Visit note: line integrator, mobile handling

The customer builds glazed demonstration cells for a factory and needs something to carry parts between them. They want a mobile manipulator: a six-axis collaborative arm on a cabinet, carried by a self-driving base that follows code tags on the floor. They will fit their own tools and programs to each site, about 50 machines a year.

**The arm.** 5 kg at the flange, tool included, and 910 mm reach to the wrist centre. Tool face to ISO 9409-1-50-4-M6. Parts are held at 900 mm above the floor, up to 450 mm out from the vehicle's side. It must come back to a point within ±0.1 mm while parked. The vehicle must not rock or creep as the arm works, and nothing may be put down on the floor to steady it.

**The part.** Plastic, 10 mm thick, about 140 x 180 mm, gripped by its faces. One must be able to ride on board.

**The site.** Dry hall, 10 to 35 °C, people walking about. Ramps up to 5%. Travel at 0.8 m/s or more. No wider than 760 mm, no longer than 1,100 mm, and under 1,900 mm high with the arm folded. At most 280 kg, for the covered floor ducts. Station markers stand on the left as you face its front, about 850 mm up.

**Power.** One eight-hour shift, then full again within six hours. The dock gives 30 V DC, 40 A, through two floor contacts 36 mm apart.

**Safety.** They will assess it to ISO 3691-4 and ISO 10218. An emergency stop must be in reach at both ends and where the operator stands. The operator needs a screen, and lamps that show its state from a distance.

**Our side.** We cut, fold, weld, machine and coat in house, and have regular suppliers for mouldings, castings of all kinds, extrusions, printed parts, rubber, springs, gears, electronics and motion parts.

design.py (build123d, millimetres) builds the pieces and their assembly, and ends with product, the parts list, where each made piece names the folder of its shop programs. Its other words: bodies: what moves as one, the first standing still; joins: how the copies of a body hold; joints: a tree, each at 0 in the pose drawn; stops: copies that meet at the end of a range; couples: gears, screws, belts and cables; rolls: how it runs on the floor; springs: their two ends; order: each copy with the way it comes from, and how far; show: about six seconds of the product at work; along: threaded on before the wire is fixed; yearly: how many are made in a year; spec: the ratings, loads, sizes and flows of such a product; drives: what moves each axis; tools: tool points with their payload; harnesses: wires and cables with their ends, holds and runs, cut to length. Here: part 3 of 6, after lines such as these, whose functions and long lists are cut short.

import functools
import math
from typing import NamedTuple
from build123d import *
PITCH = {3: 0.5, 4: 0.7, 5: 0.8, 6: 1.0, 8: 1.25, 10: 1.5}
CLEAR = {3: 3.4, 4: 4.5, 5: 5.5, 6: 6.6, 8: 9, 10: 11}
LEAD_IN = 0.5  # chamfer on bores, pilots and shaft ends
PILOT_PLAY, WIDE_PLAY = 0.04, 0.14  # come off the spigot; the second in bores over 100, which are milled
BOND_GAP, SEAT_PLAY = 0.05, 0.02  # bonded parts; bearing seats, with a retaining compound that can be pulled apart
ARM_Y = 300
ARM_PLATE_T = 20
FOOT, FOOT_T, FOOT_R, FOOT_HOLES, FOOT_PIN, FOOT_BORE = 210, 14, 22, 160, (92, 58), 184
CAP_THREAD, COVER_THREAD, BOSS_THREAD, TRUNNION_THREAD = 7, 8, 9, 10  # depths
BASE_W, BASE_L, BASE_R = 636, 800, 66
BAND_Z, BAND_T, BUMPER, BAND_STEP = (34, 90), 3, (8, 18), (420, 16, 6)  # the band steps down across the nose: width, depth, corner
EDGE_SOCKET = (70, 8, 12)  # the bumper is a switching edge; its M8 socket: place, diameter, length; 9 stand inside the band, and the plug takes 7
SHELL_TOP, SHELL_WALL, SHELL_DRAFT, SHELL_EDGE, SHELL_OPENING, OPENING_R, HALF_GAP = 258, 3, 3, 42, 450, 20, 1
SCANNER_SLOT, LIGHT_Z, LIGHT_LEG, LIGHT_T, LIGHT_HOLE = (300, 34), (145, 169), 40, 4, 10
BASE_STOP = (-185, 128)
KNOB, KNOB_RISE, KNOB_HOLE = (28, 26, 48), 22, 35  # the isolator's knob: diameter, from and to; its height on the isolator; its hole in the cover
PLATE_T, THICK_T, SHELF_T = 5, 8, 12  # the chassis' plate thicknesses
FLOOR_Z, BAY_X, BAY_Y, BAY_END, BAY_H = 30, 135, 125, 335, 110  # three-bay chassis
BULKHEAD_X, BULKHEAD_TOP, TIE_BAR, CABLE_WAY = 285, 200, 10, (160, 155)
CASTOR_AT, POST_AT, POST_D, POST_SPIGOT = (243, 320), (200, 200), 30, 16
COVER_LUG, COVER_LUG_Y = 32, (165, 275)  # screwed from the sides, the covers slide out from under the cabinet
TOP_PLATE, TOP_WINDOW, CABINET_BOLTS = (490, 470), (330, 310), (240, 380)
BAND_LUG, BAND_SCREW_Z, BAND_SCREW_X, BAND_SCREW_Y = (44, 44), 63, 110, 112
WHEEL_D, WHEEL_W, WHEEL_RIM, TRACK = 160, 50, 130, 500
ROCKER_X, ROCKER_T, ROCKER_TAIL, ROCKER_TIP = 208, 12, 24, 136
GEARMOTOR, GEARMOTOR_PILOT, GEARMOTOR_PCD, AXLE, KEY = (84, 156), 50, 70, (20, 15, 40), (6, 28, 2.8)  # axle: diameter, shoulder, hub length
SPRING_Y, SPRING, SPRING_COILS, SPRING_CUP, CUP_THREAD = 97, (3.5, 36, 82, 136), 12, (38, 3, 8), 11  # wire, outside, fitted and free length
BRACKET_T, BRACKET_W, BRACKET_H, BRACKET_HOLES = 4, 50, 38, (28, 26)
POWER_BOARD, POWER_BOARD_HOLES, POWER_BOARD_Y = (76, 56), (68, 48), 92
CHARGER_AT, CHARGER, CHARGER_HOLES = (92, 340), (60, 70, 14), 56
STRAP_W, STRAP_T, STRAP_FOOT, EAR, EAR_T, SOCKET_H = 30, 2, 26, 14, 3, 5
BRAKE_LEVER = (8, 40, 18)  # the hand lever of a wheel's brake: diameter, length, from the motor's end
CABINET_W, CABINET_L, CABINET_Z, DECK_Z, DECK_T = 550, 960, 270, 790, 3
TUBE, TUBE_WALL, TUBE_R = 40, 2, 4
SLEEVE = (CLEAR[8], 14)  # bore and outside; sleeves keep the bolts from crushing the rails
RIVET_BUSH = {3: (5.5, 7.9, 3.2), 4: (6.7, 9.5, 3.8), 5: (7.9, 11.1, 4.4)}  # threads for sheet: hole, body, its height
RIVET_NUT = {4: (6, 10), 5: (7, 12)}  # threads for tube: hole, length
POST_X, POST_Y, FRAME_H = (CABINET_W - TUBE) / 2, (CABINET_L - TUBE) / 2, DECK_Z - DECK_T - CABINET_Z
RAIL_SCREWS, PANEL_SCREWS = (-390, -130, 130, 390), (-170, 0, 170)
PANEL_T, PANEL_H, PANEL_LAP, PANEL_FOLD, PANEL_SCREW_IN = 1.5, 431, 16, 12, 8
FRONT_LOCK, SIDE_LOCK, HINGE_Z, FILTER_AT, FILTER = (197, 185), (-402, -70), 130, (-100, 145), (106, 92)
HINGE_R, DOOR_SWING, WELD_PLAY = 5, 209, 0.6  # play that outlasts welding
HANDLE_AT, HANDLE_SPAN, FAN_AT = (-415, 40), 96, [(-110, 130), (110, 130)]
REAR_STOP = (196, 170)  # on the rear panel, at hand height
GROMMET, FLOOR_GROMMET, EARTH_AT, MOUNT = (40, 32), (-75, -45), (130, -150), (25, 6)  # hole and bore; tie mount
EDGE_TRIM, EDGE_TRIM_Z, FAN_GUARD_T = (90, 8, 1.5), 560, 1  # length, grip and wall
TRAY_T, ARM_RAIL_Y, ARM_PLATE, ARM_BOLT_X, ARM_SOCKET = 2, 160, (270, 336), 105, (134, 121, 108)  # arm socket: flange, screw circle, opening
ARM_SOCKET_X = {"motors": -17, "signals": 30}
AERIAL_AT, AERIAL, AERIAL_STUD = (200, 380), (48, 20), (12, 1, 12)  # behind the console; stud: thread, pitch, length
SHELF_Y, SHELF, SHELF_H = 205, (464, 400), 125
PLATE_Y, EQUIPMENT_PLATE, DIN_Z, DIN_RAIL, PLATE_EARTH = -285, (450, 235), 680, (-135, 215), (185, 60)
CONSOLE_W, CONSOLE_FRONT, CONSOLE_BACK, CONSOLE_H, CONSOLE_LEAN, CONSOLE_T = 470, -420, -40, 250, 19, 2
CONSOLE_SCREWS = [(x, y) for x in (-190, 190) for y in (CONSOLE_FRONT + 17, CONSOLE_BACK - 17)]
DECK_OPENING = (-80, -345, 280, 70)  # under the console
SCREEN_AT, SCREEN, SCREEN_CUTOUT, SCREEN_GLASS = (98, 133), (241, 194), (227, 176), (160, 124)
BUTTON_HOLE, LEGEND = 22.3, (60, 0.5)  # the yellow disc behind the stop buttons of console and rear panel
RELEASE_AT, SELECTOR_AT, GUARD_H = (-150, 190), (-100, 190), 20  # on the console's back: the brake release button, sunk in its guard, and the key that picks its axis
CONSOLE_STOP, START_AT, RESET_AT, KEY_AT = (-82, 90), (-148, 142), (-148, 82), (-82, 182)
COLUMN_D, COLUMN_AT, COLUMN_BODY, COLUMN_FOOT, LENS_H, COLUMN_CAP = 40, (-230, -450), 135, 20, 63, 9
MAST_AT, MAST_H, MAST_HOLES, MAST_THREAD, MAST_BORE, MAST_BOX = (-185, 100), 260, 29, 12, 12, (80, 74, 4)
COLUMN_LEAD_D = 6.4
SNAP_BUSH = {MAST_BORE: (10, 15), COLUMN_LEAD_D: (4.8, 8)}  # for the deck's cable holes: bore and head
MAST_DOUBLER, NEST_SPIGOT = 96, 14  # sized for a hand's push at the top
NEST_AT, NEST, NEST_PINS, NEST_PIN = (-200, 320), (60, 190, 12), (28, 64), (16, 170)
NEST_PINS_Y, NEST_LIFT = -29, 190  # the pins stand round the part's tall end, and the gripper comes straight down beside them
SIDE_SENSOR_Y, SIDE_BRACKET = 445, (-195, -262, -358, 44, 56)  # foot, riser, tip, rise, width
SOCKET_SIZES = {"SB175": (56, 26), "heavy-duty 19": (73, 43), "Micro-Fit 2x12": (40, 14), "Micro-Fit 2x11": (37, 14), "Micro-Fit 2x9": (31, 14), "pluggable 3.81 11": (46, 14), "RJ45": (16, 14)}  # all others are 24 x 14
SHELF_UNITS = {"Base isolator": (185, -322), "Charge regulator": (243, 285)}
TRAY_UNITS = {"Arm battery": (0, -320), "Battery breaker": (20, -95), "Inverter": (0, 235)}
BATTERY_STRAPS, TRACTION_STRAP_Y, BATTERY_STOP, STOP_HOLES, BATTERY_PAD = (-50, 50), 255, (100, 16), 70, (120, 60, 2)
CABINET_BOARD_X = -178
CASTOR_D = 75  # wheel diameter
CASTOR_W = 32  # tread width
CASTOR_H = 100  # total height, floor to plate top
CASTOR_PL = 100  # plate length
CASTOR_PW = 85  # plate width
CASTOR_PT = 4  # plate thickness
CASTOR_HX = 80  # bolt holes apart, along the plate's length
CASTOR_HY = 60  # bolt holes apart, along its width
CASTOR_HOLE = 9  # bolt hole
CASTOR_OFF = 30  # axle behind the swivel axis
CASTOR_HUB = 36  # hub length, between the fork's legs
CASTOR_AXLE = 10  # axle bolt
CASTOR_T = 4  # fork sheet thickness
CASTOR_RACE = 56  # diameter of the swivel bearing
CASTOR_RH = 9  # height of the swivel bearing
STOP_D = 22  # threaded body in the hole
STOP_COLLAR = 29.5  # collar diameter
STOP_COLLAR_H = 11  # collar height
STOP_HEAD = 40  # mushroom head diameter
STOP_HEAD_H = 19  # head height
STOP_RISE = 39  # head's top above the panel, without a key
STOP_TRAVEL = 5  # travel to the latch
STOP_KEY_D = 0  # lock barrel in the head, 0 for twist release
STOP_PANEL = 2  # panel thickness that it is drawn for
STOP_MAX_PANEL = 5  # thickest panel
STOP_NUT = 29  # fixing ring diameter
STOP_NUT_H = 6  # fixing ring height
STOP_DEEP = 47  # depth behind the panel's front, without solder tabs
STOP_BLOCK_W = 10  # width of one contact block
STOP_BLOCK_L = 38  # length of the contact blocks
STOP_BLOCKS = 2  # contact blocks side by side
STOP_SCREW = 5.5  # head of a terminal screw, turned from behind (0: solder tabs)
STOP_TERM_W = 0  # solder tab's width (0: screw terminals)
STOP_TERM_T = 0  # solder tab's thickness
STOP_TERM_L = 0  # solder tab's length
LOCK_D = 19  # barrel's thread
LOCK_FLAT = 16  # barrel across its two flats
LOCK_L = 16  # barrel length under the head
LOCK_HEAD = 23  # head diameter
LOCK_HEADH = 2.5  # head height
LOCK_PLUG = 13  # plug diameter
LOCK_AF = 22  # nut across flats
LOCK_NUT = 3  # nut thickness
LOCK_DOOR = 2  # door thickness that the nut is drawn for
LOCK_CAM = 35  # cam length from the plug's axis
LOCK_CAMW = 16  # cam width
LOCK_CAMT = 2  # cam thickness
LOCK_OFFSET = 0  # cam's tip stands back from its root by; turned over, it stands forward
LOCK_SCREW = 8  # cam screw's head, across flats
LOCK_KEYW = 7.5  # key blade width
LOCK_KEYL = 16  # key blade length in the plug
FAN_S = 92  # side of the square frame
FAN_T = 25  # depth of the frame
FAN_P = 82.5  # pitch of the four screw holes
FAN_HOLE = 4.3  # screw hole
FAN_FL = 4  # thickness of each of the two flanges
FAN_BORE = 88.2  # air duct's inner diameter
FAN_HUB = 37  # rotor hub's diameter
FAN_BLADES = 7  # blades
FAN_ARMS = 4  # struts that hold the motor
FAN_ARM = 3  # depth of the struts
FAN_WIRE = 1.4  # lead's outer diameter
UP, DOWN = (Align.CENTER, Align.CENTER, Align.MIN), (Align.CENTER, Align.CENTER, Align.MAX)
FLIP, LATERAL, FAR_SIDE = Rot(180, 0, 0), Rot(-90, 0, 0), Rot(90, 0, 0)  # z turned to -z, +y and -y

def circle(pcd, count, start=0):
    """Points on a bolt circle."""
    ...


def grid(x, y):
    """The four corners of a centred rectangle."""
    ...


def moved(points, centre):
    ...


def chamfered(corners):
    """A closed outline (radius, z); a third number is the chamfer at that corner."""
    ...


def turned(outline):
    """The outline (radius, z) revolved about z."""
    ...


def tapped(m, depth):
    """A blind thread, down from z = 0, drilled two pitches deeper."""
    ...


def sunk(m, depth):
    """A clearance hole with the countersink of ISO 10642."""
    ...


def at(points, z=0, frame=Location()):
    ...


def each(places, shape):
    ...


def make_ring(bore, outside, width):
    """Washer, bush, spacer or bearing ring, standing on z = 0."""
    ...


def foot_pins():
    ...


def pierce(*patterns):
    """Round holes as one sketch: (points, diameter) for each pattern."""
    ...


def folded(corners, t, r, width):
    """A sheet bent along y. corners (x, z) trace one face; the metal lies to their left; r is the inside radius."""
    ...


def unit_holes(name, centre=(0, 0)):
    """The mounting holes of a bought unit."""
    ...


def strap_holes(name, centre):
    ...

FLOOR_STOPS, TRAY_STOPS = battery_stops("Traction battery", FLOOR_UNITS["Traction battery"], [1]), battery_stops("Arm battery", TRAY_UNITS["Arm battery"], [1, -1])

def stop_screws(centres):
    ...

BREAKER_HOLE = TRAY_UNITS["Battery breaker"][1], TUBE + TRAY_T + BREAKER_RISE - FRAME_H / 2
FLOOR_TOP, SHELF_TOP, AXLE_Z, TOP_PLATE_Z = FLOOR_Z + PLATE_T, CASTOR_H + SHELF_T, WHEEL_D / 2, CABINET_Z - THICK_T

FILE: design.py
def make_gear_motor_case():
    d, long = GEARMOTOR
    with BuildPart() as case:
        add(turned(chamfered([(12.55, 4), (GEARMOTOR_PILOT / 2, 4, LEAD_IN), (GEARMOTOR_PILOT / 2, 0), (d / 2, 0, 1), (d / 2, -62, 1), (d / 2 - 3, -62), (d / 2 - 3, -120, 1), (d / 2 - 8, -120),
                              (d / 2 - 8, -long, 3), (0, -long), (0, -30), (12.55, -30)])))
        with PolarLocations(GEARMOTOR_PCD / 2, 4, 45):
            Hole(3, 12)
        with Locations((0, d / 2 - 6, -95)):
            Box(24, 20, 30)  # cable outlet
        with Locations(Pos(0, 0, BRAKE_LEVER[2] - long) * LATERAL):  # the brake's release lever, drawn fixed
            Cylinder(BRAKE_LEVER[0] / 2, d / 2 - 8 + BRAKE_LEVER[1], align=UP)
    return case.part


def key_place():
    return Pos(AXLE[0] / 2 - 3.5, 0, AXLE[1] + AXLE[2] / 2) * Rot(0, 90, 0)


def make_wheel_key():
    with BuildPart() as key:
        with BuildSketch():
            SlotOverall(KEY[1], KEY[0])
        extrude(amount=KEY[0])
    return key.part


def make_gear_motor_shaft():
    d, shoulder, hub = AXLE
    end = shoulder + hub - 1
    with BuildPart() as shaft:
        add(turned(chamfered([(0, end - 18), (4, end - 18), (4, end), (d / 2 - 0.01, end, 1), (d / 2 - 0.01, shoulder), (12.5, shoulder), (12.5, -29.9), (0, -29.9)])))
        add(key_place() * make_wheel_key(), mode=Mode.SUBTRACT)
    return shaft.part


WHEEL_FACE = TRACK / 2 - WHEEL_W / 2 - ROCKER_X - AXLE[1]  # the rim's inner face, from the hub's


def wheel_outline():
    bore, rim, outer = AXLE[0] / 2, (WHEEL_RIM - WIDE_PLAY) / 2, WHEEL_FACE + WHEEL_W
    return chamfered([(bore, 0, LEAD_IN), (20, 0, LEAD_IN), (20, WHEEL_FACE), (rim, WHEEL_FACE, 1), (rim, outer, 1), (rim - 8, outer, 1), (rim - 14, AXLE[2]), (bore, AXLE[2], LEAD_IN)])


def make_wheel_hub():
    with BuildPart() as hub:
        add(turned(wheel_outline()))
        Box(AXLE[0] / 2 + KEY[2], KEY[0], 2 * WHEEL_W, align=(Align.MIN, Align.CENTER, Align.CENTER), mode=Mode.SUBTRACT)  # DIN 6885
    return hub.part


def make_tyre():
    with BuildPart() as tyre:
        add(make_ring(WHEEL_RIM, WHEEL_D, WHEEL_W))
        fillet(tyre.edges().filter_by(GeomType.CIRCLE).group_by(SortBy.RADIUS)[-1], 5)
    return tyre.part


def cup_outline():
    d, flange, high = SPRING_CUP
    spigot = SPRING[1] / 2 - SPRING[0] - 0.5
    return chamfered([(CLEAR[6] / 2, 0), (d / 2, 0, LEAD_IN), (d / 2, flange), (spigot, flange), (spigot, high, 1), (CLEAR[6] / 2, high)])


def make_spring_cup():
    return turned(cup_outline())


BRACKET_PROFILE = [(-22, 0), (BAY_Y - SPRING_Y, 0), (BAY_Y - SPRING_Y, BRACKET_H)], BRACKET_T, BRACKET_T


def make_spring_bracket():
    with BuildPart() as bracket:
        add(folded(*BRACKET_PROFILE, BRACKET_W))
        Hole(CLEAR[6] / 2)
        with Locations(Pos(BAY_Y - SPRING_Y, 0, BRACKET_HOLES[1]) * Rot(0, 90, 0)):
            with GridLocations(0, BRACKET_HOLES[0], 1, 2):
                Hole(CLEAR[5] / 2)
    return bracket.part


def make_top_plate():
    with BuildPart() as plate:
        with BuildSketch():
            RectangleRounded(*TOP_PLATE, 30)
            RectangleRounded(*TOP_WINDOW, 30, mode=Mode.SUBTRACT)
            add(pierce((grid(*CABINET_BOLTS), 8)), mode=Mode.SUBTRACT)
        extrude(amount=THICK_T)
        add(each(at(grid(2 * POST_AT[0], 2 * POST_AT[1]), THICK_T), sunk(8, THICK_T)), mode=Mode.SUBTRACT)
    return plate.part


BAND_PROFILE = [(-BASE_W / 2, BASE_L / 2 - HALF_GAP), (-BASE_W / 2, 0), (BASE_W / 2, 0), (BASE_W / 2, BASE_L / 2 - HALF_GAP)], BAND_T, BASE_R - BAND_T
AT_BAND = Pos(0, -BASE_L / 2, sum(BAND_Z) / 2) * LATERAL


def band_screws():
    """In the band's frame: z runs from its nose to the base's middle, y points down."""
    y = sum(BAND_Z) / 2 - BAND_SCREW_Z
    return [p for s in (1, -1) for p in (Pos(s * BAND_SCREW_X, y, 0) * FLIP, Pos(s * BASE_W / 2, y, BASE_L / 2 - BAND_SCREW_Y) * Rot(0, s * 90, 0))]


BUMPER_SEAT = Pos(0, (BAND_Z[1] - BAND_Z[0] - BUMPER[1]) / 2, 0)  # in the band's frame


def make_band():
    with BuildPart() as band:
        add(folded(*BAND_PROFILE, BAND_Z[1] - BAND_Z[0]))
        with BuildSketch():
            with Locations((0, (BAND_Z[0] - BAND_Z[1]) / 2)):
                RectangleRounded(BAND_STEP[0], 2 * BAND_STEP[1], BAND_STEP[2])
        extrude(amount=BAND_T, mode=Mode.SUBTRACT)
        with Locations(band_screws()):
            Hole(3, BAND_T)
        with Locations(BUMPER_SEAT * Pos(EDGE_SOCKET[0], 0, 0) * FLIP):
            Hole(EDGE_SOCKET[1] / 2 + 0.5, BAND_T)
    return band.part


def make_bumper():
    t, (place, d, long) = BUMPER[0], EDGE_SOCKET
    with BuildPart() as edge:
        add(folded([(x + math.copysign(t, x), z or -t) for x, z in BAND_PROFILE[0]], t, BASE_R, BUMPER[1]))
        with Locations((place, 0, 0)):
            Cylinder(d / 2, long, align=UP)
    return edge.part


def shell_body(inset):
    """The base's rounded body, from the band up."""
    inset += BAND_T
    with BuildPart(mode=Mode.PRIVATE) as body:
        with BuildSketch(Plane.XY.offset(BAND_Z[1])):
            RectangleRounded(BASE_W - 2 * inset, BASE_L - 2 * inset, BASE_R - inset)
        extrude(amount=SHELL_TOP - BAND_Z[1] - inset + BAND_T, taper=SHELL_DRAFT)
        fillet(body.edges().group_by(Axis.Z)[-1], SHELL_EDGE - inset + BAND_T)
    return body.part


def on_shell(x, z):
    """On the cover's nose; z points outward."""
    return Pos(x, BAND_T - BASE_L / 2 + (z - BAND_Z[1]) * math.tan(math.radians(SHELL_DRAFT)), z) * Rot(90 - SHELL_DRAFT, 0, 0)


def cover_screws(side):
    """On one flank of the front cover; z points outward."""
    lean = math.radians(SHELL_DRAFT)
    z = SHELF_TOP + COVER_LUG / 2 * math.cos(lean) + (SHELL_WALL + PLATE_T) * math.sin(lean)
    return [Pos(side * (BASE_W / 2 - BAND_T - (z - BAND_Z[1]) * math.tan(lean)), -y, z) * Rot(0, side * (90 - SHELL_DRAFT), 0) for y in COVER_LUG_Y]


CORNER_PLACES = [Pos(s * (BASE_W / 2 - BASE_R), BASE_R - BASE_L / 2, 0) * Rot(0, 0, turn) for s, turn in ((1, 0), (-1, -90))]
LIGHT_LEAD = Rot(0, 0, 45) * Pos(0, BASE_L / 2 - BASE_R, 0) * on_shell(0, sum(LIGHT_Z) / 2)
KNOB_WAY = on_shell(SHELF_UNITS["Base isolator"][0], SHELF_TOP + KNOB_RISE)


def make_base_cover():
    with BuildPart() as cover:
        add(shell_body(0))
        add(shell_body(SHELL_WALL), mode=Mode.SUBTRACT)
        split(bisect_by=Plane.XZ.offset(HALF_GAP))
        with BuildSketch(Plane.XY.offset(SHELL_TOP)):
            RectangleRounded(SHELL_OPENING, SHELL_OPENING, OPENING_R)
        extrude(amount=-2 * SHELL_WALL, mode=Mode.SUBTRACT)
        with BuildSketch(Plane.XZ.offset(BASE_L / 2)):
            with Locations((0, BAND_Z[1])):
                RectangleRounded(SCANNER_SLOT[0], 2 * SCANNER_SLOT[1], OPENING_R / 2)
        extrude(amount=-20, mode=Mode.SUBTRACT)
        with Locations(cover_screws(1) + cover_screws(-1)):
            Hole(CLEAR[6] / 2, 5)
        with Locations(on_shell(*BASE_STOP)):
            Hole(BUTTON_HOLE / 2, 5)
        with Locations(KNOB_WAY * Rot(SHELL_DRAFT, 0, 0)):
            Hole(KNOB_HOLE / 2, 6)
        with Locations([corner * LIGHT_LEAD for corner in CORNER_PLACES]):
            Hole(LIGHT_HOLE / 2, 5)
    return cover.part


def make_blanking_plug():
    r = KNOB_HOLE / 2
    return turned(chamfered([(0, 1.5), (r + 2, 1.5, 1), (r + 2, 0), (r - 0.2, 0), (r - 0.2, -SHELL_WALL), (r + 0.5, -SHELL_WALL), (r - 0.6, -SHELL_WALL - 3), (r - 1.3, -SHELL_WALL - 3), (r - 1.3, 0), (0, 0)]))


def make_corner_light():
    to_corner = CORNER_PLACES[0].inverse()
    with BuildPart() as light:
        add(to_corner * shell_body(-LIGHT_T))
        add(to_corner * shell_body(-0.05), mode=Mode.SUBTRACT)
        with Locations((-LIGHT_LEG, LIGHT_LEG, LIGHT_Z[0])):
            Box(2 * BASE_R, 2 * BASE_R, LIGHT_Z[1] - LIGHT_Z[0], align=(Align.MIN, Align.MAX, Align.MIN), mode=Mode.INTERSECT)
    return light.part


def make_charge_contacts():
    with BuildPart() as block:
        Box(*CHARGER[:2], CHARGER[2] - 3, align=UP)
        with GridLocations(36, 0, 2, 1):
            Box(16, CHARGER[1] - 10, CHARGER[2], align=UP)  # the two copper shoes
        chamfer(block.edges().group_by(Axis.Z)[-1], 2)
        with GridLocations(0, CHARGER_HOLES, 1, 2):
            Hole(CLEAR[4] / 2)
    return block.part


# ================================================================ cabinet
def sleeve_holes(along, turn):
    """The sleeve goes in through one wall and stands on the other."""
    return [(0, along, turn, SLEEVE[1] + 0.5, TUBE_WALL + 1), (0, along, turn + 180, SLEEVE[0], TUBE_WALL + 1)]


def make_rail_sleeve():
    return make_ring(*SLEEVE, TUBE - TUBE_WALL)


CROSS_RAIL, LONG_RAIL = CABINET_W - 2 * TUBE, CABINET_L - 2 * TUBE
PANEL_HOLE = PANEL_LAP - PANEL_SCREW_IN - TUBE / 2  # from a post's middle
FRAME_TUBES = {  # length; holes as (place across, along, turn of the face, diameter, depth)
    "Hinge post": (FRAME_H, []),
    "Panel post": (FRAME_H, [(PANEL_HOLE, z, 0, RIVET_NUT[4][0], TUBE_WALL + 1) for z in PANEL_SCREWS]),
    "Corner post": (FRAME_H, [(s * PANEL_HOLE, z, turn, RIVET_NUT[4][0], TUBE_WALL + 1) for z in PANEL_SCREWS for s, turn in ((1, 0), (-1, -90))]),
    "Long rail": (LONG_RAIL, [(0, z, 0, RIVET_NUT[5][0], TUBE_WALL + 1) for z in RAIL_SCREWS]),
    "End rail": (CROSS_RAIL, [(0, 0, 180, 6, TUBE_WALL + 1)]),  # a vent for welding
    "Foot rail": (CROSS_RAIL, [hole for s in (1, -1) for hole in sleeve_holes(s * CABINET_BOLTS[0] / 2, 0)]),
    "Arm rail": (CROSS_RAIL, [hole for z in (-ARM_BOLT_X, 0, ARM_BOLT_X) for hole in sleeve_holes(z, 180)]),
}


def tube_hole_place(across, along, turn):
    return Rot(0, 0, turn) * Pos(across, TUBE / 2, along) * LATERAL


def make_frame_tube(name):
    length, holes = FRAME_TUBES[name]
    with BuildPart() as tube:
        with BuildSketch():
            RectangleRounded(TUBE, TUBE, TUBE_R)
            RectangleRounded(TUBE - 2 * TUBE_WALL, TUBE - 2 * TUBE_WALL, TUBE_R - TUBE_WALL, mode=Mode.SUBTRACT)
        extrude(amount=length / 2, both=True)
        for across, along, turn, d, depth in holes:
            with Locations(tube_hole_place(across, along, turn)):
                Hole(d / 2, depth)
    return tube.part


RAIL_HOLES = [(s * POST_X, y) for s in (1, -1) for y in RAIL_SCREWS]
SHELF_SCREWS = [(x, SHELF_Y + y) for x, y in grid(SHELF[0] - 60, SHELF[1] + 2 * STRAP_FOOT - 18)]
BATTERY_STRAP_AT = [(0, TRAY_UNITS["Arm battery"][1] + y) for y in BATTERY_STRAPS]
FLOOR_NUTS = SHELF_SCREWS + [EARTH_AT] + stop_screws(TRAY_STOPS) + [p for centre in BATTERY_STRAP_AT for p in strap_holes("Arm battery", centre)]
TRAY_SCREWS = [p for name, centre in TRAY_UNITS.items() for p in unit_holes(name, centre)]


def make_rivet_bush(m):
    """Its spigot stands in the sheet, from z = 0 up."""
    spigot, body, high = RIVET_BUSH[m]
    return turned([(m / 2, -high), (body / 2, -high), (body / 2, 0), (spigot / 2, 0), (spigot / 2, TRAY_T - 0.1), (m / 2, TRAY_T - 0.1)])

def make_rivet_nut(m):
    body, length = RIVET_NUT[m]
    return turned([(m / 2 + 0.3, 0), (body / 2, 0), (body / 2, -length), (m / 2, -length), (m / 2, -TUBE_WALL), (m / 2 + 0.3, -TUBE_WALL)])


def make_cabinet_floor():
    with BuildPart() as floor:
        with BuildSketch():
            RectangleRounded(CABINET_W - 10, LONG_RAIL - 8, 4)
            add(pierce((RAIL_HOLES, CLEAR[5]), (grid(*CABINET_BOLTS), CLEAR[8]), (TRAY_SCREWS, RIVET_BUSH[4][0]),
                       (FLOOR_NUTS, RIVET_BUSH[5][0]), ([FLOOR_GROMMET], GROMMET[0])), mode=Mode.SUBTRACT)
        extrude(amount=TRAY_T)
    return floor.part


def make_grommet(panel):
    """Pushed in cone first."""
    outside, bore = GROMMET[0] / 2, GROMMET[1] / 2
    return turned(chamfered([(bore, -2.5, 1), (outside - 0.5, -2.5), (outside + 1.2, 0), (outside, 0), (outside, panel), (outside + 3, panel), (outside + 3, panel + 2.5, 1), (bore, panel + 2.5, 1)]))


def make_snap_bush(d):
    (bore, head), outside = (size / 2 for size in SNAP_BUSH[d]), d / 2
    return turned(chamfered([(bore, -1.5, 0.6), (head, -1.5), (head, 0), (outside, 0), (outside, DECK_T), (bore, DECK_T)]))


def make_edge_trim():
    """The sheet's edge lies on the z axis, and the sheet toward -x."""
    long, grip, wall = EDGE_TRIM
    with BuildPart() as trim:
        with BuildSketch():
            with Locations((-grip, 0)):
                RectangleRounded(grip + wall, TRAY_T + 2 * wall, 1, align=(Align.MIN, Align.CENTER))
                Rectangle(grip, TRAY_T, align=(Align.MIN, Align.CENTER), mode=Mode.SUBTRACT)
        extrude(amount=long)
    return trim.part


def make_finger_guard():
    with BuildPart() as guard:
        with BuildSketch():
            RectangleRounded(FAN_S, FAN_S, 4)
            for radius in range(43, 10, -8):
                Circle(radius, mode=Mode.SUBTRACT)
                Circle(radius - 6.5)
            for turn in (45, -45):
                Rectangle(FAN_S, 3, rotation=turn)
            add(pierce((grid(FAN_P, FAN_P), FAN_HOLE)), mode=Mode.SUBTRACT)
        extrude(amount=FAN_GUARD_T)
    return guard.part


SHELF_PROFILE = [(-SHELF[1] / 2 - STRAP_FOOT, 0), (-SHELF[1] / 2, 0), (-SHELF[1] / 2, SHELF_H), (SHELF[1] / 2, SHELF_H), (SHELF[1] / 2, 0), (SHELF[1] / 2 + STRAP_FOOT, 0)], TRAY_T, TRAY_T


def make_controller_shelf():
    """x runs along the cabinet."""
    with BuildPart() as shelf:
        add(folded(*SHELF_PROFILE, SHELF[0]))
        with BuildSketch():
            RectangleRounded(SHELF[1] - 110, SHELF[0] - 130, 20)
            add(pierce(([(y - SHELF_Y, x) for x, y in SHELF_SCREWS], 6), ([(y, x) for x, y in unit_holes("Arm controller")], RIVET_BUSH[4][0])))
        extrude(amount=2 * SHELF_H, mode=Mode.SUBTRACT)
        with BuildSketch(Plane.YZ):
            with Locations((0, SHELF_H / 2)):
                RectangleRounded(SHELF[0] - 90, SHELF_H - 44, 15)
        extrude(amount=SHELF[1], both=True, mode=Mode.SUBTRACT)
    return shelf.part


PLATE_PROFILE = [(0, -STRAP_FOOT), (0, 0), (EQUIPMENT_PLATE[1], 0), (EQUIPMENT_PLATE[1], 62)], TRAY_T, TRAY_T
AT_PLATE = Pos(0, PLATE_Y + TRAY_T, DECK_Z - DECK_T - TRAY_T) * FAR_SIDE * Rot(0, 0, -90)  # x points down, y to the right, z to the front door
PLATE_SCREWS = [(x, PLATE_Y + TRAY_T + 16) for x in (-190, 0, 190)]
DIN_SCREWS, DIN_DROP = (DIN_RAIL[0] + 47, DIN_RAIL[1] - 54), DECK_Z - DECK_T - TRAY_T - DIN_Z


def make_equipment_plate():
    wide, high = EQUIPMENT_PLATE
    with BuildPart() as plate:
        add(folded(*PLATE_PROFILE, wide))
        with BuildSketch():
            add(pierce(([(DIN_DROP, x) for x in DIN_SCREWS], RIVET_BUSH[4][0]), ([PLATE_EARTH], RIVET_BUSH[5][0]),
                       ([(DIN_DROP + x, CABINET_BOARD_X + y) for x, y in grid(*POWER_BOARD_HOLES)], RIVET_BUSH[3][0])))
        extrude(amount=TRAY_T, mode=Mode.SUBTRACT)
        with BuildSketch(Plane.YZ):
            add(pierce(([(x, PLATE_Y + TRAY_T - y) for x, y in PLATE_SCREWS], RIVET_BUSH[5][0])))
        extrude(amount=-TRAY_T, mode=Mode.SUBTRACT)
        with BuildSketch(Plane.YZ.offset(high)):  # windows leave a bar for the cable ties
            with Locations((0, 34)):
                with GridLocations(wide / 2 - 6, 0, 2, 1):
                    RectangleRounded(wide / 2 - 18, 36, 5)
        extrude(amount=-TRAY_T, mode=Mode.SUBTRACT)
    return plate.part


def make_mounting_rail():
    """Top-hat rail 35 x 7.5, EN 60715; it runs along x."""
    half = [(13.5, 0), (13.5, 6.5), (17.5, 6.5), (17.5, 7.5), (12.5, 7.5), (12.5, 1)]
    with BuildPart() as rail:
        with BuildSketch(Plane.YZ.offset(DIN_RAIL[0])):
            Polygon(*half, *[(-y, z) for y, z in half[::-1]], align=None)
        extrude(amount=DIN_RAIL[1] - DIN_RAIL[0])
        with Locations([(x, 0) for x in DIN_SCREWS]):
            Hole(CLEAR[4] / 2)
    return rail.part


ARM_BOLTS = [(x, y) for y in (ARM_RAIL_Y, POST_Y) for x in (-ARM_BOLT_X, 0, ARM_BOLT_X)]
MAST_SCREWS = grid(MAST_HOLES, MAST_HOLES)
NEST_HOLES = moved(grid(*NEST_PINS), (0, NEST_PINS_Y))
NEST_SCREWS = [(0, s * (NEST[1] / 2 - 14)) for s in (1, -1)]
SIDE_SCREWS = [(SIDE_BRACKET[0] - 14, SIDE_SENSOR_Y - 17), (SIDE_BRACKET[0] - 32, SIDE_SENSOR_Y - 17)]
SIDE_LEAD_AT = (SIDE_BRACKET[0] + 30, SIDE_SENSOR_Y - 17)


def make_deck():
    x, y, long, wide = DECK_OPENING
    with BuildPart() as deck:
        with BuildSketch():
            RectangleRounded(CABINET_W, CABINET_L, TUBE_R)
            with Locations((x, y)):
                with GridLocations((long + TIE_BAR) / 2, 0, 2, 1):
                    RectangleRounded((long - TIE_BAR) / 2, wide, 10, mode=Mode.SUBTRACT)
            add(pierce((RAIL_HOLES + CONSOLE_SCREWS + PLATE_SCREWS + moved(MAST_SCREWS, MAST_AT), CLEAR[5]), (ARM_BOLTS, CLEAR[8]), ([(0, ARM_Y)], ARM_SOCKET[2]), ([MAST_AT, SIDE_LEAD_AT], MAST_BORE),
                       (moved(NEST_SCREWS, NEST_AT) + SIDE_SCREWS, RIVET_BUSH[5][0]), (moved(COLUMN_SCREWS, COLUMN_AT), 3), ([COLUMN_LEAD_AT], COLUMN_LEAD_D), ([AERIAL_AT], AERIAL_STUD[0] + 0.5)), mode=Mode.SUBTRACT)
        extrude(amount=DECK_T)
    return deck.part


def make_arm_plate():
    """Its origin is on J1."""
    with BuildPart() as plate:
        with BuildSketch():
            with Locations((0, (ARM_RAIL_Y + POST_Y) / 2 - ARM_Y)):
                RectangleRounded(*ARM_PLATE, 16)
            add(pierce(([(0, 0)], ARM_SOCKET[2]), (grid(FOOT_HOLES, FOOT_HOLES) + moved(ARM_BOLTS, (0, -ARM_Y)), 8), (foot_pins(), 6)), mode=Mode.SUBTRACT)
        extrude(amount=ARM_PLATE_T)
        add(each(at(circle(ARM_SOCKET[1], 4, 45), ARM_PLATE_T), tapped(4, BOSS_THREAD)), mode=Mode.SUBTRACT)
    return plate.part


def make_arm_socket():
    """Connector plate in the pedestal's foot: the machine cables' sockets below, their headers above."""
    with BuildPart() as plate:
        Cylinder(ARM_SOCKET[0] / 2, EAR_T, align=UP)
        with Locations((ARM_SOCKET_X["motors"], 0)):
            Box(*SOCKET_SIZES["heavy-duty 19"][::-1], ARM_PLATE_T + DECK_T, align=DOWN)
        with Locations((ARM_SOCKET_X["signals"], 0)):
            Cylinder(11.5, ARM_PLATE_T + DECK_T, align=DOWN)
        with Locations([(x, 0) for x in ARM_SOCKET_X.values()]):
            Box(14, 46, 14, align=UP)
        with PolarLocations(ARM_SOCKET[1] / 2, 4, 45):
            Hole(CLEAR[4] / 2)
    return plate.part


PANEL_PROFILE = [(PANEL_T - PANEL_H / 2, -PANEL_FOLD), (PANEL_T - PANEL_H / 2, 0), (PANEL_H / 2 - PANEL_T, 0), (PANEL_H / 2 - PANEL_T, -PANEL_FOLD)], PANEL_T, PANEL_T


def panel_screws(opening):
    return [(s * (opening / 2 + PANEL_LAP - PANEL_SCREW_IN), z) for s in (1, -1) for z in PANEL_SCREWS]


def fan_screws():
    return [p for centre in FAN_AT for p in moved(grid(FAN_P, FAN_P), centre)]


HANDLE_SCREWS = [(HANDLE_AT[0], HANDLE_AT[1] + s * HANDLE_SPAN / 2) for s in (1, -1)]


def make_panel(name):
    """A door or panel, folded in along its top and bottom; x points down, z outward."""
    opening = CROSS_RAIL if name in ("Front door", "Rear panel") else LONG_RAIL
    with BuildPart() as panel:
        add(folded(*PANEL_PROFILE, opening - 24))
        Box(PANEL_H - 4 * PANEL_T - 4, opening + 2 * PANEL_LAP, PANEL_T, align=UP)  # the ends lap the posts
        with BuildSketch(Plane.XY.rotated((0, 0, 90))):  # as seen from outside
            if name.endswith("door"):
                with Locations(FRONT_LOCK if name == "Front door" else SIDE_LOCK):
                    Circle(LOCK_D / 2 + 0.15)
                    Rectangle(LOCK_D + 1, LOCK_FLAT + 0.3, mode=Mode.INTERSECT)
            else:
                add(pierce((panel_screws(opening), CLEAR[4])))
            if name == "Front door":
                with Locations(FILTER_AT):
                    RectangleRounded(FILTER[1], FILTER[1], 1)
            if name == "Side door":
                add(pierce((HANDLE_SCREWS, CLEAR[4])))
            if name == "Right panel":
                add(pierce(([BREAKER_HOLE], BUTTON_HOLE)))
            if name == "Rear panel":
                add(pierce((fan_screws(), CLEAR[4]), ([REAR_STOP], BUTTON_HOLE)))
                for row in range(-4, 5):
                    with Locations([(x, y + 9 * row) for x, y in FAN_AT]):
                        SlotOverall(round(2 * math.sqrt(44 ** 2 - (9 * row) ** 2)), 5.5)
        extrude(amount=PANEL_T, mode=Mode.SUBTRACT)
    return panel.part


def make_hinge_half(with_pin):
    """Drop-shaped; its ridge is welded on."""
    with BuildPart() as half:
        with BuildSketch():
            Circle(HINGE_R)
            Rectangle(HINGE_R, HINGE_R, align=(Align.MIN, Align.MIN))
        extrude(amount=-25 if with_pin else 25)
        Cylinder(3 if with_pin else 3.05, 17 if with_pin else 18, align=UP, mode=Mode.ADD if with_pin else Mode.SUBTRACT)
    return half.part


KEEPER = (18, 30)


def make_lock_keeper():
    with BuildPart() as keeper:
        with BuildSketch() as outline:
            Rectangle(*KEEPER, align=(Align.MAX, Align.CENTER))
            fillet(outline.vertices().group_by(Axis.X)[0], 4)
        extrude(amount=DECK_T)
    return keeper.part


def make_door_handle():
    with BuildPart() as handle:
        with BuildSketch(Plane.YZ):
            RectangleRounded(HANDLE_SPAN + 14, 72, 16)
            RectangleRounded(HANDLE_SPAN - 14, 52, 7, mode=Mode.SUBTRACT)
            split(bisect_by=Plane.XZ, keep=Keep.BOTTOM)
        extrude(amount=8, both=True)
        with GridLocations(0, HANDLE_SPAN, 1, 2):
            Hole(2, 10)
    return handle.part


def make_inlet_filter():
    with BuildPart() as grille:
        Box(FILTER[0], FILTER[0], 6, align=UP)
        chamfer(grille.edges().group_by(Axis.Z)[-1], 3)
        Box(FILTER[1] - 0.8, FILTER[1] - 0.8, 12, align=DOWN)
        with Locations((0, 0, -PANEL_T - 0.1)):
            Box(FILTER[1] + 1, 16, 3, align=DOWN)  # catches
        Box(FILTER[1] - 5, FILTER[1] - 5, 12, align=DOWN, mode=Mode.SUBTRACT)
        with GridLocations(0, 9, 1, 9):
            Box(FILTER[1] - 10, 5, 20, mode=Mode.SUBTRACT)
    return grille.part


# ================================================================ console and deck fittings
CONSOLE_KNEE = CONSOLE_FRONT + CONSOLE_H * math.tan(math.radians(CONSOLE_LEAN))
CONSOLE_PROFILE = [(CONSOLE_BACK - STRAP_FOOT, 0), (CONSOLE_BACK, 0), (CONSOLE_BACK, CONSOLE_H), (CONSOLE_KNEE, CONSOLE_H), (CONSOLE_FRONT, 0), (CONSOLE_FRONT + STRAP_FOOT, 0)], CONSOLE_T, CONSOLE_T
AT_CONSOLE = Pos(0, 0, DECK_Z) * Rot(0, 0, 90)  # its x runs along the cabinet
CONSOLE_FACE = Rot(0, 0, -90) * Pos(0, CONSOLE_FRONT, 0) * Rot(90 - CONSOLE_LEAN, 0, 0)
RELEASE_SEAT, SELECTOR_SEAT = (Rot(0, 0, -90) * Pos(x, CONSOLE_BACK, z) * LATERAL for x, z in (RELEASE_AT, SELECTOR_AT))


def make_console_hood():
    with BuildPart() as hood:
        add(folded(*CONSOLE_PROFILE, CONSOLE_W - 2 * CONSOLE_T))
        with BuildSketch(Plane(CONSOLE_FACE)):
            with Locations(SCREEN_AT):
                RectangleRounded(*SCREEN_CUTOUT, 1)
            add(pierce(([CONSOLE_STOP, START_AT, RESET_AT, KEY_AT], BUTTON_HOLE)))
        extrude(amount=-CONSOLE_T, mode=Mode.SUBTRACT)
        with Locations(RELEASE_SEAT, SELECTOR_SEAT):
            Hole(BUTTON_HOLE / 2, CONSOLE_T)
        with Locations([(y, x) for x, y in CONSOLE_SCREWS]):
            Hole(RIVET_BUSH[5][0] / 2, CONSOLE_T)
    return hood.part


def make_console_side():
    with BuildPart() as side:
        with BuildSketch() as outline:
            Polygon(*CONSOLE_PROFILE[0][1:-1], align=None)
            fillet(outline.vertices(), 2 * CONSOLE_T)
            with Locations((-225, 110), (-100, 110)):
                with GridLocations(14, 0, 3, 1):
                    SlotOverall(105, 8, rotation=90, mode=Mode.SUBTRACT)
        extrude(amount=CONSOLE_T)
    return side.part


def make_touchscreen():
    with BuildPart() as screen:
        with BuildSketch():
            RectangleRounded(*SCREEN, 5)
        extrude(amount=6)
        chamfer(screen.edges().group_by(Axis.Z)[-1], 2)
        with Locations((0, 0, 6)):
            Box(SCREEN_GLASS[0] + 2.4, SCREEN_GLASS[1] + 2.4, 2, align=DOWN, mode=Mode.SUBTRACT)  # the pane is bedded in silicone, with room round its edge
        Box(SCREEN_CUTOUT[0] - 1, SCREEN_CUTOUT[1] - 1, 44, align=DOWN)
        with Locations(screen_clamps()):
            Box(10.1, 12.1, 8.1, mode=Mode.SUBTRACT)
    return screen.part


def screen_clamps():
    return [Pos(x, y, -14) * Rot(0, 0, 180 * (x < 0)) for x, y in grid(SCREEN_CUTOUT[0] - 1, 120)]


def make_screen_glass():
    with BuildPart() as glass:
        Box(*SCREEN_GLASS, 1.5, align=UP)
    return glass.part


def make_screen_clamp():
    with BuildPart() as clamp:
        with Locations((3.5, 0, 0)):
            Box(17, 12, 8)
        with Locations((6.5, 0, 0)):
            Hole(2)
    return clamp.part


def make_button_body(bezel=10):
    with BuildPart() as body:
        add(turned(chamfered([(0, 3), (11, 3), (11, bezel), (14.5, bezel, 1.5), (14.5, 0), (11, 0), (11, -16), (10, -16), (10, -36), (0, -36)])))
    return body.part


def make_button_cap():
    return turned(chamfered([(0, 11), (10.95, 11, 1), (10.95, 5), (0, 5)]))


def make_key_plug():
    with BuildPart() as plug:
        add(turned(chamfered([(0, 11), (10.95, 11, 1), (10.95, 3.05), (0, 3.05)])))
        with BuildSketch(Plane.YZ):
            with Locations((0, 19)):
                RectangleRounded(20, 20, 6)
        extrude(amount=1.2, both=True)
    return plug.part


def make_ring_nut():
    with BuildPart() as nut:
        with BuildSketch():
            RegularPolygon(13.5, 8, major_radius=False)
            Circle(11, mode=Mode.SUBTRACT)
        extrude(amount=-5)
    return nut.part


COLUMN_SCREWS = circle(COLUMN_D + 9, 2)
COLUMN_LEAD_AT = moved([(0, 14.5)], COLUMN_AT)[0]


def make_column_body(high):
    with BuildPart() as body:
        with BuildSketch():
            SlotOverall(COLUMN_D + 18, 14)
        extrude(amount=EAR_T + 0.5)
        Cylinder(COLUMN_D / 2, high, align=UP)
        with Locations(COLUMN_SCREWS):
            Hole(CLEAR[3] / 2)
        Hole(COLUMN_D / 2 - 1.5, 14)  # room for its leads
    return body.part


def make_column_lens():
    with BuildPart() as lens:
        Cylinder(COLUMN_D / 2, LENS_H, align=UP)
        chamfer(lens.edges().filter_by(GeomType.CIRCLE), 1)
    return lens.part


def make_column_cap():
    return turned(chamfered([(0, 0), (COLUMN_D / 2, 0), (COLUMN_D / 2, COLUMN_CAP, 2), (0, COLUMN_CAP)]))


def make_aerial():
    with BuildPart() as aerial:
        Cone(AERIAL[0] / 2, AERIAL[0] / 2 - 2, AERIAL[1], align=UP)
        fillet(aerial.edges().sort_by(Axis.Z)[-1], 8)
        Cylinder(AERIAL_STUD[0] / 2, AERIAL_STUD[2], align=DOWN)
    return aerial.part


def make_aerial_nut():
    with BuildPart() as nut:
        with BuildSketch():
            RegularPolygon(8.5, 6, major_radius=False)
            Circle(AERIAL_STUD[0] / 2, mode=Mode.SUBTRACT)
        extrude(amount=-4)
    return nut.part


def mast_section():
    """Slotted 40 x 40 profile: one side's points, four times round."""
    side = [(20, -18.5), (20, -4), (16, -4), (16, -8), (14, -8), (9.5, -4), (9.5, 4), (14, 8), (16, 8), (16, 4), (20, 4), (20, 18.5)]
    return [p for turn in ((1, 0), (0, 1), (-1, 0), (0, -1)) for p in [(x * turn[0] - y * turn[1], x * turn[1] + y * turn[0]) for x, y in side]]


def make_mast():
    with BuildPart() as mast:
        with BuildSketch():
            Polygon(*mast_section(), align=None)
            add(pierce(([(0, 0)], MAST_BORE), (MAST_SCREWS, 5 - PITCH[5])), mode=Mode.SUBTRACT)
        extrude(amount=MAST_H)
        with Locations(at(MAST_SCREWS) + at(MAST_SCREWS, MAST_H)):
            Hole(2.5, MAST_THREAD)
    return mast.part


def make_mast_doubler():
    with BuildPart() as plate:
        with BuildSketch():
            RectangleRounded(MAST_DOUBLER, 2 * (ARM_RAIL_Y - TUBE / 2 - MAST_AT[1] - 2), 8)
            add(pierce((MAST_SCREWS, CLEAR[5]), ([(0, 0)], 2 * MAST_BORE)), mode=Mode.SUBTRACT)
        extrude(amount=PLATE_T)
    return plate.part


BOX_SCREWS = grid(MAST_BOX[0] - 12, MAST_BOX[0] - 12)


def make_mast_box():
    side, high, wall = MAST_BOX
    with BuildPart() as box:
        with BuildSketch():
            RectangleRounded(side, side, 6)
            add(pierce(([(0, 0)], MAST_BORE), (MAST_SCREWS, CLEAR[5])), mode=Mode.SUBTRACT)
        extrude(amount=high)
        with BuildSketch(Plane.XY.offset(wall)):
            RectangleRounded(side - 6, side - 6, 4)
            add(pierce((BOX_SCREWS, 11)), mode=Mode.SUBTRACT)
        extrude(amount=high, mode=Mode.SUBTRACT)
        with Locations(at(BOX_SCREWS, high)):
            Hole(2, 10)
    return box.part


def make_mast_box_lid():
    side, _, wall = MAST_BOX
    with BuildPart() as lid:
        with BuildSketch():
            RectangleRounded(side, side, 6)
            add(pierce(([(0, 0)], 30), (BOX_SCREWS, CLEAR[4]), (COLUMN_SCREWS, 3)), mode=Mode.SUBTRACT)
        extrude(amount=wall)
    return lid.part


def make_nest_plate():
    with BuildPart() as plate:
        with BuildSketch():
            RectangleRounded(*NEST[:2], 8)
            add(pierce((NEST_SCREWS, CLEAR[5]), (NEST_HOLES, NEST_SPIGOT)), mode=Mode.SUBTRACT)
        extrude(amount=NEST[2])
    return plate.part


def nest_pin_outline():
    r, high, spigot = NEST_PIN[0] / 2, NEST_PIN[1], (NEST_SPIGOT - BOND_GAP) / 2
    return chamfered([(0, high), (r - 4, high), (r, high - 14), (r, 0), (spigot, 0), (spigot, 1 - NEST[2], LEAD_IN), (0, 1 - NEST[2])])


def make_nest_pin():
    return turned(nest_pin_outline())


SIDE_PROFILE = [(SIDE_BRACKET[2], SIDE_BRACKET[3]), (SIDE_BRACKET[1], SIDE_BRACKET[3]), (SIDE_BRACKET[1], 0), (SIDE_BRACKET[0], 0)], PLATE_T, PLATE_T
SIDE_SENSOR_X = SIDE_BRACKET[2] + 44


def make_sensor_bracket():
    with BuildPart() as bracket:
        add(folded(*SIDE_PROFILE, SIDE_BRACKET[4]))
        with BuildSketch():
            add(pierce((moved(SIDE_SCREWS, (0, -SIDE_SENSOR_Y)), CLEAR[5]), (unit_holes("Side sensor", (SIDE_SENSOR_X, 0)), 4)))
        extrude(amount=2 * SIDE_BRACKET[3], mode=Mode.SUBTRACT)
    return bracket.part


def make_nut(m):
    with BuildPart() as nut:
        with BuildSketch():
            RegularPolygon({4: 3.5, 6: 5}[m], 6, major_radius=False)
            Circle(m / 2, mode=Mode.SUBTRACT)
        extrude(amount={4: 3.2, 6: 5.2}[m])
    return nut.part


# ================================================================ catalogue units
def make_castor_plate():
    with BuildPart() as plate:
        with Locations((0, 0, -CASTOR_PT / 2)):
            Box(CASTOR_PL, CASTOR_PW, CASTOR_PT)
        fillet(plate.edges().filter_by(Axis.Z), 2.5 * CASTOR_PT)
        with GridLocations(CASTOR_HX, CASTOR_HY, 2, 2):
            Hole(CASTOR_HOLE / 2)
        with Locations((0, 0, -CASTOR_PT)):  # upper ball race
            Cone(0.36 * CASTOR_RACE, 0.46 * CASTOR_RACE, 0.45 * CASTOR_RH, rotation=(180, 0, 0), align=(Align.CENTER, Align.CENTER, Align.MIN))
        floor = CASTOR_PT + CASTOR_RH + CASTOR_T
        with Locations((0, 0, -floor / 2 - 0.2)):  # king pin, riveted under the fork
            Cylinder(CASTOR_AXLE / 2 + 1, floor + 0.4 - CASTOR_PT)
        with Locations((0, 0, -floor - 0.2)):
            Cone(0.8 * CASTOR_AXLE + 1, 0.6 * CASTOR_AXLE, 0.3 * CASTOR_AXLE, rotation=(180, 0, 0), align=(Align.CENTER, Align.CENTER, Align.MIN))
        Cylinder(0.8 * CASTOR_AXLE, CASTOR_PT, mode=Mode.SUBTRACT)  # the pin's head lies sunk in the plate
    return plate.part


def make_castor_fork():
    top, axle = -CASTOR_PT - CASTOR_RH, CASTOR_D / 2 - CASTOR_H
    with BuildPart() as fork:
        with BuildSketch(Plane.YZ):  # bent sheet: a crown and two legs
            with Locations((0, top - CASTOR_H)):
                RectangleRounded(CASTOR_HUB + 2 * CASTOR_T, 2 * CASTOR_H, 2.5 * CASTOR_T)
                RectangleRounded(CASTOR_HUB, 2 * CASTOR_H - 2 * CASTOR_T, 1.5 * CASTOR_T, mode=Mode.SUBTRACT)
        extrude(amount=2 * CASTOR_D, both=True)
        with BuildSketch(Plane.XZ):  # outline from the side
            with Locations((-CASTOR_OFF, axle)):
                Circle(1.3 * CASTOR_AXLE)
            with Locations((0, top - CASTOR_RH / 2)):
                Rectangle(CASTOR_RACE, CASTOR_RH)
            make_hull()
        extrude(amount=CASTOR_D, both=True, mode=Mode.INTERSECT)
        with Locations((0, 0, top)):  # lower ball race
            Cone(CASTOR_RACE / 2, 0.46 * CASTOR_RACE, 0.5 * CASTOR_RH, align=(Align.CENTER, Align.CENTER, Align.MIN))
        with Locations((0, 0, top)):
            Cylinder(CASTOR_AXLE / 2 + 1.1, 3 * CASTOR_RH, mode=Mode.SUBTRACT)
        with Locations(Location((-CASTOR_OFF, 0, axle), (90, 0, 0))):
            Cylinder(CASTOR_AXLE / 2, CASTOR_HUB + 2 * CASTOR_T + 1.6 * CASTOR_AXLE)
        for side in (-1, 1):  # bolt head and nut
            with BuildSketch(Plane((-CASTOR_OFF, side * (CASTOR_HUB / 2 + CASTOR_T), axle), (1, 0, 0), (0, side, 0))):
                RegularPolygon(0.8 * CASTOR_AXLE, 6, major_radius=False)
            extrude(amount=0.65 * CASTOR_AXLE)
    return fork.part


def make_castor_wheel():
    with BuildPart() as wheel:
        with Locations(Location((-CASTOR_OFF, 0, CASTOR_D / 2 - CASTOR_H), (90, 0, 0))):
            Cylinder(CASTOR_D / 2, CASTOR_W)
        fillet(wheel.edges().filter_by(GeomType.CIRCLE), 0.16 * CASTOR_W)
        for side in (-1, 1):
            with Locations(Location((-CASTOR_OFF, side * CASTOR_W / 2, CASTOR_D / 2 - CASTOR_H), (90, 0, 0))):
                Cylinder(0.38 * CASTOR_D, 0.06 * CASTOR_W, mode=Mode.SUBTRACT)  # the rim lies in from the tread
                Cylinder(0.33 * CASTOR_D, 0.6 * CASTOR_W, mode=Mode.SUBTRACT)
        with Locations(Location((-CASTOR_OFF, 0, CASTOR_D / 2 - CASTOR_H), (90, 0, 0))):
            Cylinder(0.9 * CASTOR_AXLE + 2, CASTOR_HUB - 0.4)
            Cylinder(CASTOR_AXLE / 2 + 0.1, 2 * CASTOR_HUB, mode=Mode.SUBTRACT)
    return wheel.part


def make_stop_body():
    with BuildPart() as body:
        Cylinder(STOP_COLLAR / 2, STOP_COLLAR_H, align=(Align.CENTER, Align.CENTER, Align.MIN))
        fillet(body.edges().group_by(Axis.Z)[-1], 1.2)
        Cylinder(STOP_D / 2, STOP_MAX_PANEL + STOP_NUT_H + 2, rotation=(180, 0, 0), align=(Align.CENTER, Align.CENTER, Align.MIN))
        with Locations((0, 0, STOP_COLLAR_H)):
            Cylinder(0.41 * STOP_D + 0.15, 2 * STOP_TRAVEL + 2, mode=Mode.SUBTRACT)  # the head's stem slides here
    return body.part


def make_stop_head():
    with BuildPart() as head:
        with Locations((0, 0, STOP_RISE - STOP_HEAD_H / 2)):
            Cylinder(STOP_HEAD / 2, STOP_HEAD_H)
        fillet(head.edges().group_by(Axis.Z)[-1], 0.5 * STOP_HEAD_H)
        fillet(head.edges().group_by(Axis.Z)[0], 1.5)
        with Locations((0, 0, STOP_COLLAR_H - 0.8)):
            Cylinder(0.41 * STOP_D, STOP_RISE - STOP_COLLAR_H - 2, align=(Align.CENTER, Align.CENTER, Align.MIN))
        if STOP_KEY_D:
            with Locations((0, 0, STOP_RISE - 1)):
                Cylinder(STOP_KEY_D / 2, 5, align=(Align.CENTER, Align.CENTER, Align.MIN))
            with Locations((0, 0, STOP_RISE + 4)):
                Box(2, 0.55 * STOP_KEY_D, 6, mode=Mode.SUBTRACT)  # keyway
        else:
            with BuildSketch(Plane.XY.offset(STOP_RISE)):  # arrows that show the way to turn
                for a in (0, 120, 240):
                    SlotArc(CenterArc((0, 0), 0.19 * STOP_HEAD, a, 60), 0.035 * STOP_HEAD)
                    with Locations(Location((0.19 * STOP_HEAD * math.cos(math.radians(a)), 0.19 * STOP_HEAD * math.sin(math.radians(a)), 0), (0, 0, a + 30))):
                        RegularPolygon(0.07 * STOP_HEAD, 3)
            extrude(amount=-0.7, mode=Mode.SUBTRACT)
    return head.part


def make_stop_nut():
    with BuildPart() as nut:
        with Locations((0, 0, -STOP_PANEL - STOP_NUT_H / 2)):
            Cylinder(STOP_NUT / 2, STOP_NUT_H)
            with PolarLocations(STOP_NUT / 2, 12):
                Cylinder(0.05 * STOP_NUT, STOP_NUT_H, mode=Mode.SUBTRACT)
            Cylinder(STOP_D / 2, STOP_NUT_H, mode=Mode.SUBTRACT)
    return nut.part


def make_stop_contacts():
    top = -STOP_MAX_PANEL - STOP_NUT_H - 2
    with BuildPart() as contacts:
        with Locations((0, 0, top - 3)):
            Box(STOP_COLLAR, STOP_COLLAR, 6)  # coupling on the body's end
        fillet(contacts.edges().filter_by(Axis.Z), 2)
        with Locations((0, 0, (top - 6 - STOP_DEEP) / 2)):
            with GridLocations(STOP_BLOCK_W, 0, STOP_BLOCKS, 1):
                Box(STOP_BLOCK_W - 0.3, STOP_BLOCK_L, STOP_DEEP + top - 6)
        if STOP_SCREW:
            with GridLocations(STOP_BLOCK_W, STOP_BLOCK_L, STOP_BLOCKS, 2):
                with Locations((0, 0, 8 - STOP_DEEP)):
                    Box(4.5, 12, 4.5, mode=Mode.SUBTRACT)  # the wire goes in at the block's end
            with GridLocations(STOP_BLOCK_W, STOP_BLOCK_L - 10, STOP_BLOCKS, 2):
                with Locations((0, 0, -STOP_DEEP)):
                    Cylinder(STOP_SCREW / 2 + 0.5, 6, mode=Mode.SUBTRACT)
                with Locations((0, 0, 2.2 - STOP_DEEP)):
                    Cylinder(STOP_SCREW / 2, 2.4)  # terminal screw, sunk
                with Locations((0, 0, 1 - STOP_DEEP)):
                    Box(STOP_SCREW, 1, 1.6, mode=Mode.SUBTRACT)
        else:
            with Locations((0, 0, -STOP_DEEP - STOP_TERM_L / 2)):
                with GridLocations(STOP_BLOCK_W, STOP_BLOCK_L - 1.6 * STOP_TERM_W, STOP_BLOCKS, 2):
                    Box(STOP_TERM_W, STOP_TERM_T, STOP_TERM_L)
    return contacts.part


def make_lock_barrel():
    with BuildPart() as barrel:
        Cylinder(LOCK_D / 2, LOCK_L, align=(Align.CENTER, Align.CENTER, Align.MAX))
        Box(LOCK_D, LOCK_FLAT, 2 * LOCK_L, mode=Mode.INTERSECT)
        Cylinder(LOCK_HEAD / 2, LOCK_HEADH, align=(Align.CENTER, Align.CENTER, Align.MIN))
        chamfer(barrel.edges().group_by(Axis.Z)[-1], 0.4 * LOCK_HEADH)
        Cylinder(LOCK_PLUG / 2 + 0.05, 3 * LOCK_L, mode=Mode.SUBTRACT)
    return barrel.part


def make_lock_plug():
    root = -LOCK_L - 0.2  # the cam's near side
    with BuildPart() as plug:
        with Locations((0, 0, LOCK_HEADH)):
            Cylinder(LOCK_PLUG / 2, LOCK_HEADH + LOCK_L + 0.2, align=(Align.CENTER, Align.CENTER, Align.MAX))
            Box(2.3, LOCK_KEYW + 0.3, 2 * LOCK_KEYL + 1, mode=Mode.SUBTRACT)  # keyway
        with BuildSketch(Plane.XY.offset(root - LOCK_CAMT)):
            Circle(LOCK_CAMW / 2)
            Rectangle(LOCK_CAMW / 2 + 4, LOCK_CAMW, align=(Align.MIN, Align.CENTER))
        extrude(amount=LOCK_CAMT)
        with Locations((LOCK_CAMW / 2 + 2, 0, root)):  # the step of an offset cam
            Box(LOCK_CAMT, LOCK_CAMW, LOCK_OFFSET + LOCK_CAMT, align=(Align.MIN, Align.CENTER, Align.MAX))
        with Locations((LOCK_CAMW / 2 + 2, 0, root - LOCK_OFFSET)):
            Box(LOCK_CAM - LOCK_CAMW / 2 - 2, LOCK_CAMW, LOCK_CAMT, align=(Align.MIN, Align.CENTER, Align.MAX))
        fillet(plug.edges().filter_by(Axis.Z).group_by(Axis.X)[-1], 3)
        with BuildSketch(Plane.XY.offset(root - 5.5)):
            RegularPolygon(LOCK_SCREW / 2, 6, major_radius=False)
        extrude(amount=5.5 - LOCK_CAMT)  # the cam's screw
    return plug.part


def make_lock_nut():
    with BuildPart() as nut:
        with BuildSketch(Plane.XY.offset(-LOCK_DOOR - LOCK_NUT)):
            RegularPolygon(LOCK_AF / 2, 6, major_radius=False)
            Circle(LOCK_D / 2 + 0.05, mode=Mode.SUBTRACT)
        extrude(amount=LOCK_NUT)
    return nut.part


def make_fan_frame():
    with BuildPart() as frame:
        with BuildSketch(Plane.XY, Plane.XY.offset(FAN_T - FAN_FL)):
            RectangleRounded(FAN_S, FAN_S, (FAN_S - FAN_P) * 0.42)
        extrude(amount=FAN_FL)
        with Locations((0, 0, FAN_T / 2)):
            Cylinder(FAN_S / 2 - 0.2, FAN_T)
            Cylinder(FAN_BORE / 2, FAN_T, mode=Mode.SUBTRACT)
        with Locations((0, 0, FAN_ARM / 2)):
            Cylinder(FAN_HUB / 2, FAN_ARM)  # motor's base, with the circuit board inside
        reach = (FAN_BORE + 1 - FAN_HUB) / 2 + 1
        for k in range(FAN_ARMS):
            with Locations(Location((0, 0, 0), (0, 0, 360 / FAN_ARMS * k - 90)) * Location((FAN_HUB / 2 - 1 + reach / 2, 0, FAN_ARM / 2))):
                Box(reach, 2 * FAN_WIRE + 1.4, FAN_ARM)
        with Locations(*[(x, y, FAN_T / 2) for x in (-FAN_P / 2, FAN_P / 2) for y in (-FAN_P / 2, FAN_P / 2)]):
            Cylinder(FAN_HOLE / 2 + 2, FAN_T)  # ribbed corners bear the screws
            Cylinder(FAN_HOLE / 2, FAN_T, mode=Mode.SUBTRACT)
        with Locations((0, -FAN_HUB / 2 + 1 - FAN_S / 2, FAN_WIRE / 2)):
            Box(2 * FAN_WIRE + 0.1, FAN_S, FAN_WIRE + 0.1, mode=Mode.SUBTRACT)  # the leads' channel, out through the flange
    return frame.part


def make_fan_rotor():
    low, high = FAN_ARM + 0.4, FAN_T - 0.5
    tall, tip = high - low - 0.8, FAN_BORE / 2 - 0.012 * FAN_S - 0.1
    with BuildPart() as blade:
        for r, lean in ((FAN_HUB / 2 - 0.6, 48), (tip + 2, 28)):
            c, s = math.cos(math.radians(lean)), math.sin(math.radians(lean))
            half = tall / s / 2 * 0.94
            with BuildSketch(Plane((r, 0, (low + high) / 2), (0, c, s), (1, 0, 0))):
                with BuildLine():
                    ThreePointArc((-half, 0), (0, half * 0.14 + 0.5 + FAN_S / 150), (half, 0))
                    ThreePointArc((half, 0), (0, half * 0.14), (-half, 0))
                make_face()
        loft()
        with Locations((0, 0, (low + high) / 2)):
            Cylinder(tip, high - low, mode=Mode.INTERSECT)
    with BuildPart() as rotor:
        with Locations((0, 0, (low + high) / 2)):
            Cylinder(FAN_HUB / 2, high - low)
        fillet(rotor.edges().group_by(Axis.Z)[-1], FAN_HUB * 0.04)
        for k in range(FAN_BLADES):
            add(blade.part.rotate(Axis.Z, 360 / FAN_BLADES * k))
    return rotor.part


# ================================================================ the parts list, and how copies are placed
PIECES, PLACES, BODIES, JOINS, JOINTS, COUPLES, STOPS, SPRINGS, MOTORS, ORDER = {}, {}, {"chassis": []}, [], [], [], [], [], [], []
WHITE, GREY, BLACK, RED, DARK = "#ecece4 paint", "#d2d5cc paint", "#0d0e0f paint", "#8e1824 paint", "#2c2d30 paint"
ALU, CAST_ALU, STEEL, SHEET = "aluminium 6061-T6", "aluminium A356", "mild steel S235", "steel DC01"


def made(name, material, finish, **more):
    PIECES[name] = {"folder": name.lower().replace(" ", "_"), "material": material, "finish": finish, **more}
    return name


def bought(name, sold_as, material, finish, grams, threads=(), **more):
    PIECES[name] = {"bought": sold_as, "material": material, "finish": finish, "grams": grams, **({"threads": list(threads)} if threads else {}), **more}
    return name

def point(place, x=0, y=0, z=0):
    return [round(v, 4) for v in (place * Pos(x, y, z)).position]


def way(place, x=0, y=0, z=1):
    return [round(v, 7) for v in ((place * Pos(x, y, z)).position - place.position).normalized()]


def threads(m, places, depth, male=False, pitch=None):
    """Threads that run down from each place."""
    return [{"male": male, "d": m, "pitch": pitch or PITCH[m], "from": point(p), "to": point(p, z=-depth)} for p in places]


def copy(piece, place, body="chassis"):
    PLACES.setdefault(piece, []).append(place)
    BODIES.setdefault(body, []).append(f"{piece}-{len(PLACES[piece])}")
    return BODIES[body][-1]


def step(steps, copies, come_from=None, travel=0, **more):
    steps.append({"put": copies, **({"from": come_from, "travel": travel} if come_from and steps else {}), **more})
    return copies


def fit(steps, piece, place, body="chassis", travel=60, come_from=(0, 0, 1)):
    """One copy and its step; come_from is in the piece's own frame."""
    return step(steps, [copy(piece, place, body)], way(place, *come_from), travel)[0]


def screws(steps, kind, m, length, places, body="chassis", well=10):
    """All go in with a medium thread locker."""
    piece = f"{kind} screw M{m}x{length}"
    PIECES[piece] = {"bought": {"Cap": "ISO4762", "Button": "ISO7380", "Countersunk": "ISO10642", "Set": "ISO4026"}[kind] + f" M{m}x{length}"}
    rows = {}
    for place in places:
        rows.setdefault(tuple(way(place)), []).append(copy(piece, place, body))
    return [name for axis, names in rows.items() for name in step(steps, names, list(axis), length + well)]
